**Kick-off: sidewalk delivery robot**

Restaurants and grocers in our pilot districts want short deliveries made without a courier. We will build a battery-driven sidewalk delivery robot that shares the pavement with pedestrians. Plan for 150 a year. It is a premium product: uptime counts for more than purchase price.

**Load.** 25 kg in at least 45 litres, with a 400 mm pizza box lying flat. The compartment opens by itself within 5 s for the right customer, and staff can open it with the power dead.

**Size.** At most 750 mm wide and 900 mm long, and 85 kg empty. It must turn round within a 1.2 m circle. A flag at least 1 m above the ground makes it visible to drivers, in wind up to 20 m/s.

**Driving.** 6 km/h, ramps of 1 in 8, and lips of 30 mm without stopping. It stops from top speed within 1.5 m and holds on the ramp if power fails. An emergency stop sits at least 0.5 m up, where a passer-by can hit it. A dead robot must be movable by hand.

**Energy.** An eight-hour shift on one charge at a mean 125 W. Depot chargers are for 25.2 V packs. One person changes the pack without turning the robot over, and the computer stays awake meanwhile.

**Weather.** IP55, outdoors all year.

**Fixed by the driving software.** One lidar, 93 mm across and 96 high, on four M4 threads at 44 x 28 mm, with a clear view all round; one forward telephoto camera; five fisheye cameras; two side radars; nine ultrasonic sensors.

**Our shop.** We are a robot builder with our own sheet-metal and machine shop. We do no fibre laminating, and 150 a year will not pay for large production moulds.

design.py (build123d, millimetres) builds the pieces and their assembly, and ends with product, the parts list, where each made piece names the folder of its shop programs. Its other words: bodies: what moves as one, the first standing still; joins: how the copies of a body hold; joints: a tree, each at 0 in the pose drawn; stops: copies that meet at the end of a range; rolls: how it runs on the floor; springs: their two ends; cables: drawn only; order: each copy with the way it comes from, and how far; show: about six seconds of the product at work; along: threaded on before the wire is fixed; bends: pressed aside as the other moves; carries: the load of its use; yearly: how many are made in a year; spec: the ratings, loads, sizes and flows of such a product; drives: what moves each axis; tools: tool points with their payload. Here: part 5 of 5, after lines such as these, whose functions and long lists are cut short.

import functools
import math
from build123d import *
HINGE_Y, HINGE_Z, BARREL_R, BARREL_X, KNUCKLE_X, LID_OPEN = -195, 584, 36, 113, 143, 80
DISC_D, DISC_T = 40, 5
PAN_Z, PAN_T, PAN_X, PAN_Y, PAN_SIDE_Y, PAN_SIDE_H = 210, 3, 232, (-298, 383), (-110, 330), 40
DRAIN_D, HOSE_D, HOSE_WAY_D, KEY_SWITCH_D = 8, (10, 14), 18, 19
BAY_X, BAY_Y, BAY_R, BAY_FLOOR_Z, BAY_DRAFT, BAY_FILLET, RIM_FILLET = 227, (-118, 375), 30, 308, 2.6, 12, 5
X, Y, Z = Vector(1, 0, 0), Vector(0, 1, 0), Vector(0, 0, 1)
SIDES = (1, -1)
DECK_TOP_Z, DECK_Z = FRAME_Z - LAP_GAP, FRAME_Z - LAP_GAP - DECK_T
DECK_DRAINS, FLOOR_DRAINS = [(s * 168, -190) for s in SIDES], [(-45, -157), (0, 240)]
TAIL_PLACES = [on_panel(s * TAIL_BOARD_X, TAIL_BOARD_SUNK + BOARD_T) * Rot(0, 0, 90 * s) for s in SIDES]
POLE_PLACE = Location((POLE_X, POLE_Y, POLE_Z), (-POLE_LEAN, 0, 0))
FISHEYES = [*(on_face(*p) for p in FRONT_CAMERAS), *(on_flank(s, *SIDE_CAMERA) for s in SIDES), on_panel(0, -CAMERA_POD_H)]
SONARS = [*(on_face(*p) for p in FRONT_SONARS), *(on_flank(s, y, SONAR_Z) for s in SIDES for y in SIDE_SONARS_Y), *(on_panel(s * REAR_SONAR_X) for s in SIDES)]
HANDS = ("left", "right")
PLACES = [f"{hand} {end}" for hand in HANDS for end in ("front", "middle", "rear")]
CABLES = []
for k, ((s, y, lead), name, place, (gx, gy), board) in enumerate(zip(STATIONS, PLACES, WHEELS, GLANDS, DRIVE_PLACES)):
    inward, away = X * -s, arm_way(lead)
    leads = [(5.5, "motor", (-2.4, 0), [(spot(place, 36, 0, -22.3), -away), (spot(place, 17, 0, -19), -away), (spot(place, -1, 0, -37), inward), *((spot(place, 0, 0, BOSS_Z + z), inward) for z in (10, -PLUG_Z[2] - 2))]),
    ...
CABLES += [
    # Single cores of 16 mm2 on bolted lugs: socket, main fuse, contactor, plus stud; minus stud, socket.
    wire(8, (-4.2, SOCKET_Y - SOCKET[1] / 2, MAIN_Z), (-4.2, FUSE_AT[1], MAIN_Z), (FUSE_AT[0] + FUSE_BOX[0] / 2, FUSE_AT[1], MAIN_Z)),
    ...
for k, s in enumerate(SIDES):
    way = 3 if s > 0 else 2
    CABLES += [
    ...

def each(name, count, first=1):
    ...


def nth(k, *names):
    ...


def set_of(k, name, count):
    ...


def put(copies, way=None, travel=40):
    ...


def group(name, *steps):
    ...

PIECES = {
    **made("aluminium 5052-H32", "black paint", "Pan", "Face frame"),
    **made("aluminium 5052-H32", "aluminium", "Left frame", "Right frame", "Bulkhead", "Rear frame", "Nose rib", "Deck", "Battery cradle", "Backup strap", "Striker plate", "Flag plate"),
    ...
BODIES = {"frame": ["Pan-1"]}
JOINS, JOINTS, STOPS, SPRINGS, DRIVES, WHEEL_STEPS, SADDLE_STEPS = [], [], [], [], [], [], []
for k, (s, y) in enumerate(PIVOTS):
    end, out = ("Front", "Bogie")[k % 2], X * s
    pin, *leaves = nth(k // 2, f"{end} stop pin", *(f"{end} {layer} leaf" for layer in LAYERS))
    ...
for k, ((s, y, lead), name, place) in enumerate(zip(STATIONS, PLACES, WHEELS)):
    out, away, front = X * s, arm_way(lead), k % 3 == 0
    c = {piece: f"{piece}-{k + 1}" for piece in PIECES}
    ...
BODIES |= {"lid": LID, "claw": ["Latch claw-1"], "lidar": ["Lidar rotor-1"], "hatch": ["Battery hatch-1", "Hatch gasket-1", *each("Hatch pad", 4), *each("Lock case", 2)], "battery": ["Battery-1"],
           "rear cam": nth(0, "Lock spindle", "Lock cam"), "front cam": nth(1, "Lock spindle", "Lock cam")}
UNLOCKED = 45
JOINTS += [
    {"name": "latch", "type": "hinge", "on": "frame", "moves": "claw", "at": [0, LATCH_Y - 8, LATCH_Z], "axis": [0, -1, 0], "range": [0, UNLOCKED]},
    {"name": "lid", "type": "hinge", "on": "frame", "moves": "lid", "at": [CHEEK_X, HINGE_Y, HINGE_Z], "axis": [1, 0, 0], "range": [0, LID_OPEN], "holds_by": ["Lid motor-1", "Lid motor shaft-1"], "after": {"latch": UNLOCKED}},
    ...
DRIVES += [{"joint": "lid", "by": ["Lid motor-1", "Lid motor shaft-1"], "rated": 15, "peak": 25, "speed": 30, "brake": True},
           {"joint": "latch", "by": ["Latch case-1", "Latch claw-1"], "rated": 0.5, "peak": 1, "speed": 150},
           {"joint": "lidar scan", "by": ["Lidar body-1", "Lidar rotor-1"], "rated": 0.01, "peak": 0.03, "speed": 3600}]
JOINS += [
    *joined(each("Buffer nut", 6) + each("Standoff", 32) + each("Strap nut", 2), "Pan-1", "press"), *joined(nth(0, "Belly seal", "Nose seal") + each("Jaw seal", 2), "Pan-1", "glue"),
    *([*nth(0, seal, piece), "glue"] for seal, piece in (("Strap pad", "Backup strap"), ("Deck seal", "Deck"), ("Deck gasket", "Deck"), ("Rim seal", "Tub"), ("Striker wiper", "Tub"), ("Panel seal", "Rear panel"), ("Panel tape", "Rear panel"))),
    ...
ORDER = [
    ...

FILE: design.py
    put(each("Drain hose", 2), Z), put("@deck", Z), put(each("Deck rivet", 4), Z),
    group("turret", put("Turret-1"), put("Turret head-1", Z), put("Lidar seal-1", Z), put(each("Head screw", 4), -Z), put("Port glass-1", -Y)), put("@turret", Z, 290), put(each("Turret screw", 4), Z),
    *(group(f"nose block {k + 1}", put(nth(k, "Nose block")), put(nth(k, "Nose insert"), Y)) for k in range(4)),
    group("nose", put("Nose-1"), put(nth(0, "Left nose grommet", "Right nose grommet"), -Z), put("Face window-1", Y, 60), put(each("Fisheye camera", 2) + each("Sonar", 3), Y), put("Antenna window-1", -Z),
          put(["Left window-1", "Left sonar strip-1"], -X), put(["Right window-1", "Right sonar strip-1"], X), *(put(f"@nose block {k + 1}", X * -SIDES[k // 2]) for k in range(4)),
          *(put(nth(k, "Fisheye camera"), -FISHEYES[k].z_axis.direction) for k in (2, 3)), *(put(nth(k, "Sonar"), -SONARS[k].z_axis.direction) for k in range(3, 7))),
    put("@nose", -Y, 260), put(each("Nose screw", 4), Y, 25),
    group("left side", put("Left panel-1"), put(each("Side grommet", 2), -Z), put(each("Side insert", 4), -X), put("Light guide-1", Z), put("Flank tape-1", -Y)), put("@left side", X, 130), put(each("Side screw", 4), -X),
    group("flag", put("Flag mount-1"), put(each("Mount insert", 2), X), put("Mount seal-1", X), put("Flag pole-1", POLE_PLACE.z_axis.direction, 90), put("Flag-1", POLE_PLACE.z_axis.direction, 220)),
    group("right side", put("Right panel-1"), put(each("Side grommet", 2, 3), -Z), put(each("Side insert", 4, 5), X), put("Light guide-2", Z), put("Flank tape-2", -Y), put("@flag", -X), put("Flag plate-1", X),
          put(each("Mount screw", 2), X)), put("@right side", -X, 130), put(each("Side screw", 4, 5), X),
    group("sill", put("Sill-1"), put(each("Sill insert", 2), Z), put("Sill tape-1", X), put("Sill tape-2", -X)), put("@sill", Y, 80), put(each("Sill screw", 2), Z, 25),
    *(group(f"panel post {k + 1}", put(nth(k, "Panel post")), put(nth(k, "Panel insert"), -Y)) for k in range(4)),
    group("tail", put("Rear panel-1"), put("Panel tape-1", Y), put("Panel seal-1", -Y),
          put("Rear window-1", -Y), put(each("Tail lens", 2), Y), put("Fisheye camera-5", -Y), *(put(nth(k, "Sonar"), -SONARS[k].z_axis.direction) for k in (7, 8)),
          *(put(copies, -place.z_axis.direction) for k, place in enumerate(TAIL_PLACES) for copies in (nth(k, "Tail board"), set_of(k, "Tail screw", 3))), *(put(f"@panel post {k + 1}", -Y) for k in range(4))),
    put("@tail", Y, 60), put(each("Panel screw", 4), -Y),
    put(each("Buffer", 6), -Z, 20),
    *(step for k, s in enumerate(SIDES) for step in (
        *WHEEL_STEPS[3 * k + 2], put(nth(k, "Bogie spacer"), X * s), put(set_of(k, "Thrust washer", 2), X * s), *WHEEL_STEPS[3 * k + 1], *WHEEL_STEPS[3 * k],
        put(set_of(k, "End disc", 2), X * s, 90), put(set_of(k, "End screw", 2), X * s, 90), {"put": nth(k, "Pivot cover", "Bogie cover"), "path": [[s * DISC_T, 0, 0], [0, 0, -220]]})),
    put("Deck gasket-1", Z), put(each("Gasket spacer", 6), Z),
    group("tub", put("Tub-1"), put("Rim seal-1", Z), put("Striker wiper-1", -Z)), put("@tub", Z, 230), put(each("Tub screw", 8) + each("Deck screw", 6), Z), put("Lid seal-1", Z), put("Battery-1", Z, 290),
    # The cams stand open while the hatch goes in.
    group("hatch", put("Battery hatch-1"), put(["Hatch gasket-1", *each("Hatch pad", 4)], -Z), put(each("Lock case", 2) + each("Lock spindle", 2), Z), put(each("Lock cam", 2), -Z)),
    put("@hatch", Z, 230),
    *(step for k, s in enumerate(SIDES) for step in (group(f"hinge arm {k + 1}", put(nth(k, "Hinge arm")), put(nth(k, "Lid dowel"), Z)), put(f"@hinge arm {k + 1}", X * s))), put(each("Hinge set screw", 2), Z),
    group("lid skin", put("Lid skin-1"), put(["Stop switch-1", "Stop cap-1"], Z), put("Stop nut-1", -Z)),
    group("striker plate", put("Striker plate-1"), put(each("Striker nut", 2), Z)),
    group("lid", put("Lid liner-1"), put("@striker plate", Z), put(nth(0, "Lid plate", "Stop post", "Lid plug"), Z), put("Striker-1", -Z), put(each("Striker screw", 2), -Z),
          put("Lid yoke-1", Z, 90), put("Finger guard-1", Z), put("@lid skin", Z, 90), put("Access plug-1", -Z)),
    {**put("@lid", Z, 140), "aside": {"Latch claw-1": [-20, 0, 0]}}, put("Left knuckle-1", X), put("Right knuckle-1", -X),
    # The lid stands open while its screws go in; their tips then lock the knuckles on.
    put(each("Lid screw", 2), -Z, 36)]


def tour(*angles):
    """The suspension on uneven ground: front arms, then bogies."""
    return {f"{hand} {joint}": angle for hand in HANDS for joint, angle in zip(("front arm", "bogie", "middle arm", "rear arm"), angles)}


product = {
    "name": "Six-wheel pavement delivery robot",
    "yearly": 150,
    "pieces": PIECES,
    "bodies": BODIES,
    # Screws in metal threads go in with threadlocker, and the brass inserts are set hot, not pressed cold
    # Rivets and screws through the deck and the pan are set in sealant, and the circuit boards are lacquered
    # Bushes, shaft seals and clinch parts are drawn at the size of their seats; their oversize and knurls are as sold
    "joins": JOINS,
    "joints": JOINTS,
    "stops": STOPS,
    "springs": SPRINGS,
    "bends": [[clip, "Battery-1"] for clip in each("Battery clip", 2)] + [["Striker wiper-1", "Striker-1"], ["Lid seal-1", "Lid liner-1"]],
    "drives": DRIVES,
    "rolls": {"along": [0, -1, 0], "wheels": [[f"{name} wheel", f"Tyre-{k + 1}"] for k, name in enumerate(PLACES)]},
    "tools": [{"on": "Tub-1", "at": [0, sum(BAY_Y) / 2, BAY_FLOOR_Z], "payload_kg": 25}],
    "carries": [{"on": ["Tub-1"], "newtons": 245}],
    # Rails
    #   Battery 25.2 V, 40 A steady and 110 A peak for 10 s: pack, blind-mate socket, 100 A main fuse.
    #   Drive bus 25.2 V, the same currents: through the contactor to the power board's studs, then a 20 A fuse a drive.
    #   Logic 25 V 8 A: main battery, or the backup only while that is out or flat; then the key switch at "run", and 3 A fuses for computer and body board. The power board cuts this rail once the backup is half empty.
    #   The rescue socket feeds the key switch through a 4 A fuse and a diode. It charges the backup, as does the main battery through a 2 A fuse.
    #   Safe rail 25 V 5 A: from the logic rail through the safety relay. It feeds each wheel's gate drivers and brake coil through a 1 A fuse, and the lid's bridge and brake and the latch through one of 3 A.
    #   Tow rail 25 V 2.6 A: from the key switch at "tow", a 1 A fuse a wheel. It lifts the six brakes with no controller, while all else is off; a full backup alone holds them for 75 minutes, its kept half for 37.
    #   The coils of contactor and safety relay run through both contacts of the stop button and the computer's watchdog output, so a stop cuts every drive and drops every brake.
    #   Sensors 12 V 3 A, and 5 V 3 A: converters on the power board.
    #   Lamps, sonars and latch, 12 V 1 A each: converters on the body board.
    # Loads
    #   Six wheel motors, 6 A rated and 18 A peak, with Hall sensors: a drive board each, by the lead through the axle. Encoders and brakes (10 W to release, then held at 2 W): the same boards, by the lead from the carrier's socket.
    #   Lid motor with brake and encoder, latch, headlights, tail boards, LED tapes, LED matrix and the sonar chain: body board.
    #   Lidar, six cameras, two radars, four antennas and the speaker: computer, which also feeds them. Stop button: power board, through the lid plug and the hollow hinge pin. There is no fan.
    #   85 W standing, and 60 W more while it drives, which is two thirds of a shift: 125 W on average, 1000 Wh in 8 hours.
    "cables": CABLES,
    "order": ORDER,
    "show": [{"move": {"roll": 400, "lidar scan": 720}, "light": True, "seconds": 1.2},
             {"move": {"roll": 550, **tour(14, 0, 0, 0)}, "seconds": 0.5}, {"move": {"roll": 800, **tour(0, -6, 6, 6)}, "seconds": 0.6},
             {"move": {"roll": 1050, **tour(0, 6, 6, 6)}, "seconds": 0.6}, {"move": {"roll": 1200, **tour(0, 0, 0, 0)}, "seconds": 0.5},
             {"move": {"latch": UNLOCKED}, "seconds": 0.4}, {"move": {"lid": LID_OPEN}, "seconds": 2.7}],
    "spec": {"grams": 73000, "size": [655, 787, 1150], "volts": 25.2, "watts": 125, "run_hours": 8, "ip": 55,
             "flows": [{"of": "water", "bar": 0, "in": [x, y, DECK_Z - 1], "out": [x, y, PAN_Z], "bore": DRAIN_D} for x, y in DECK_DRAINS]},
}
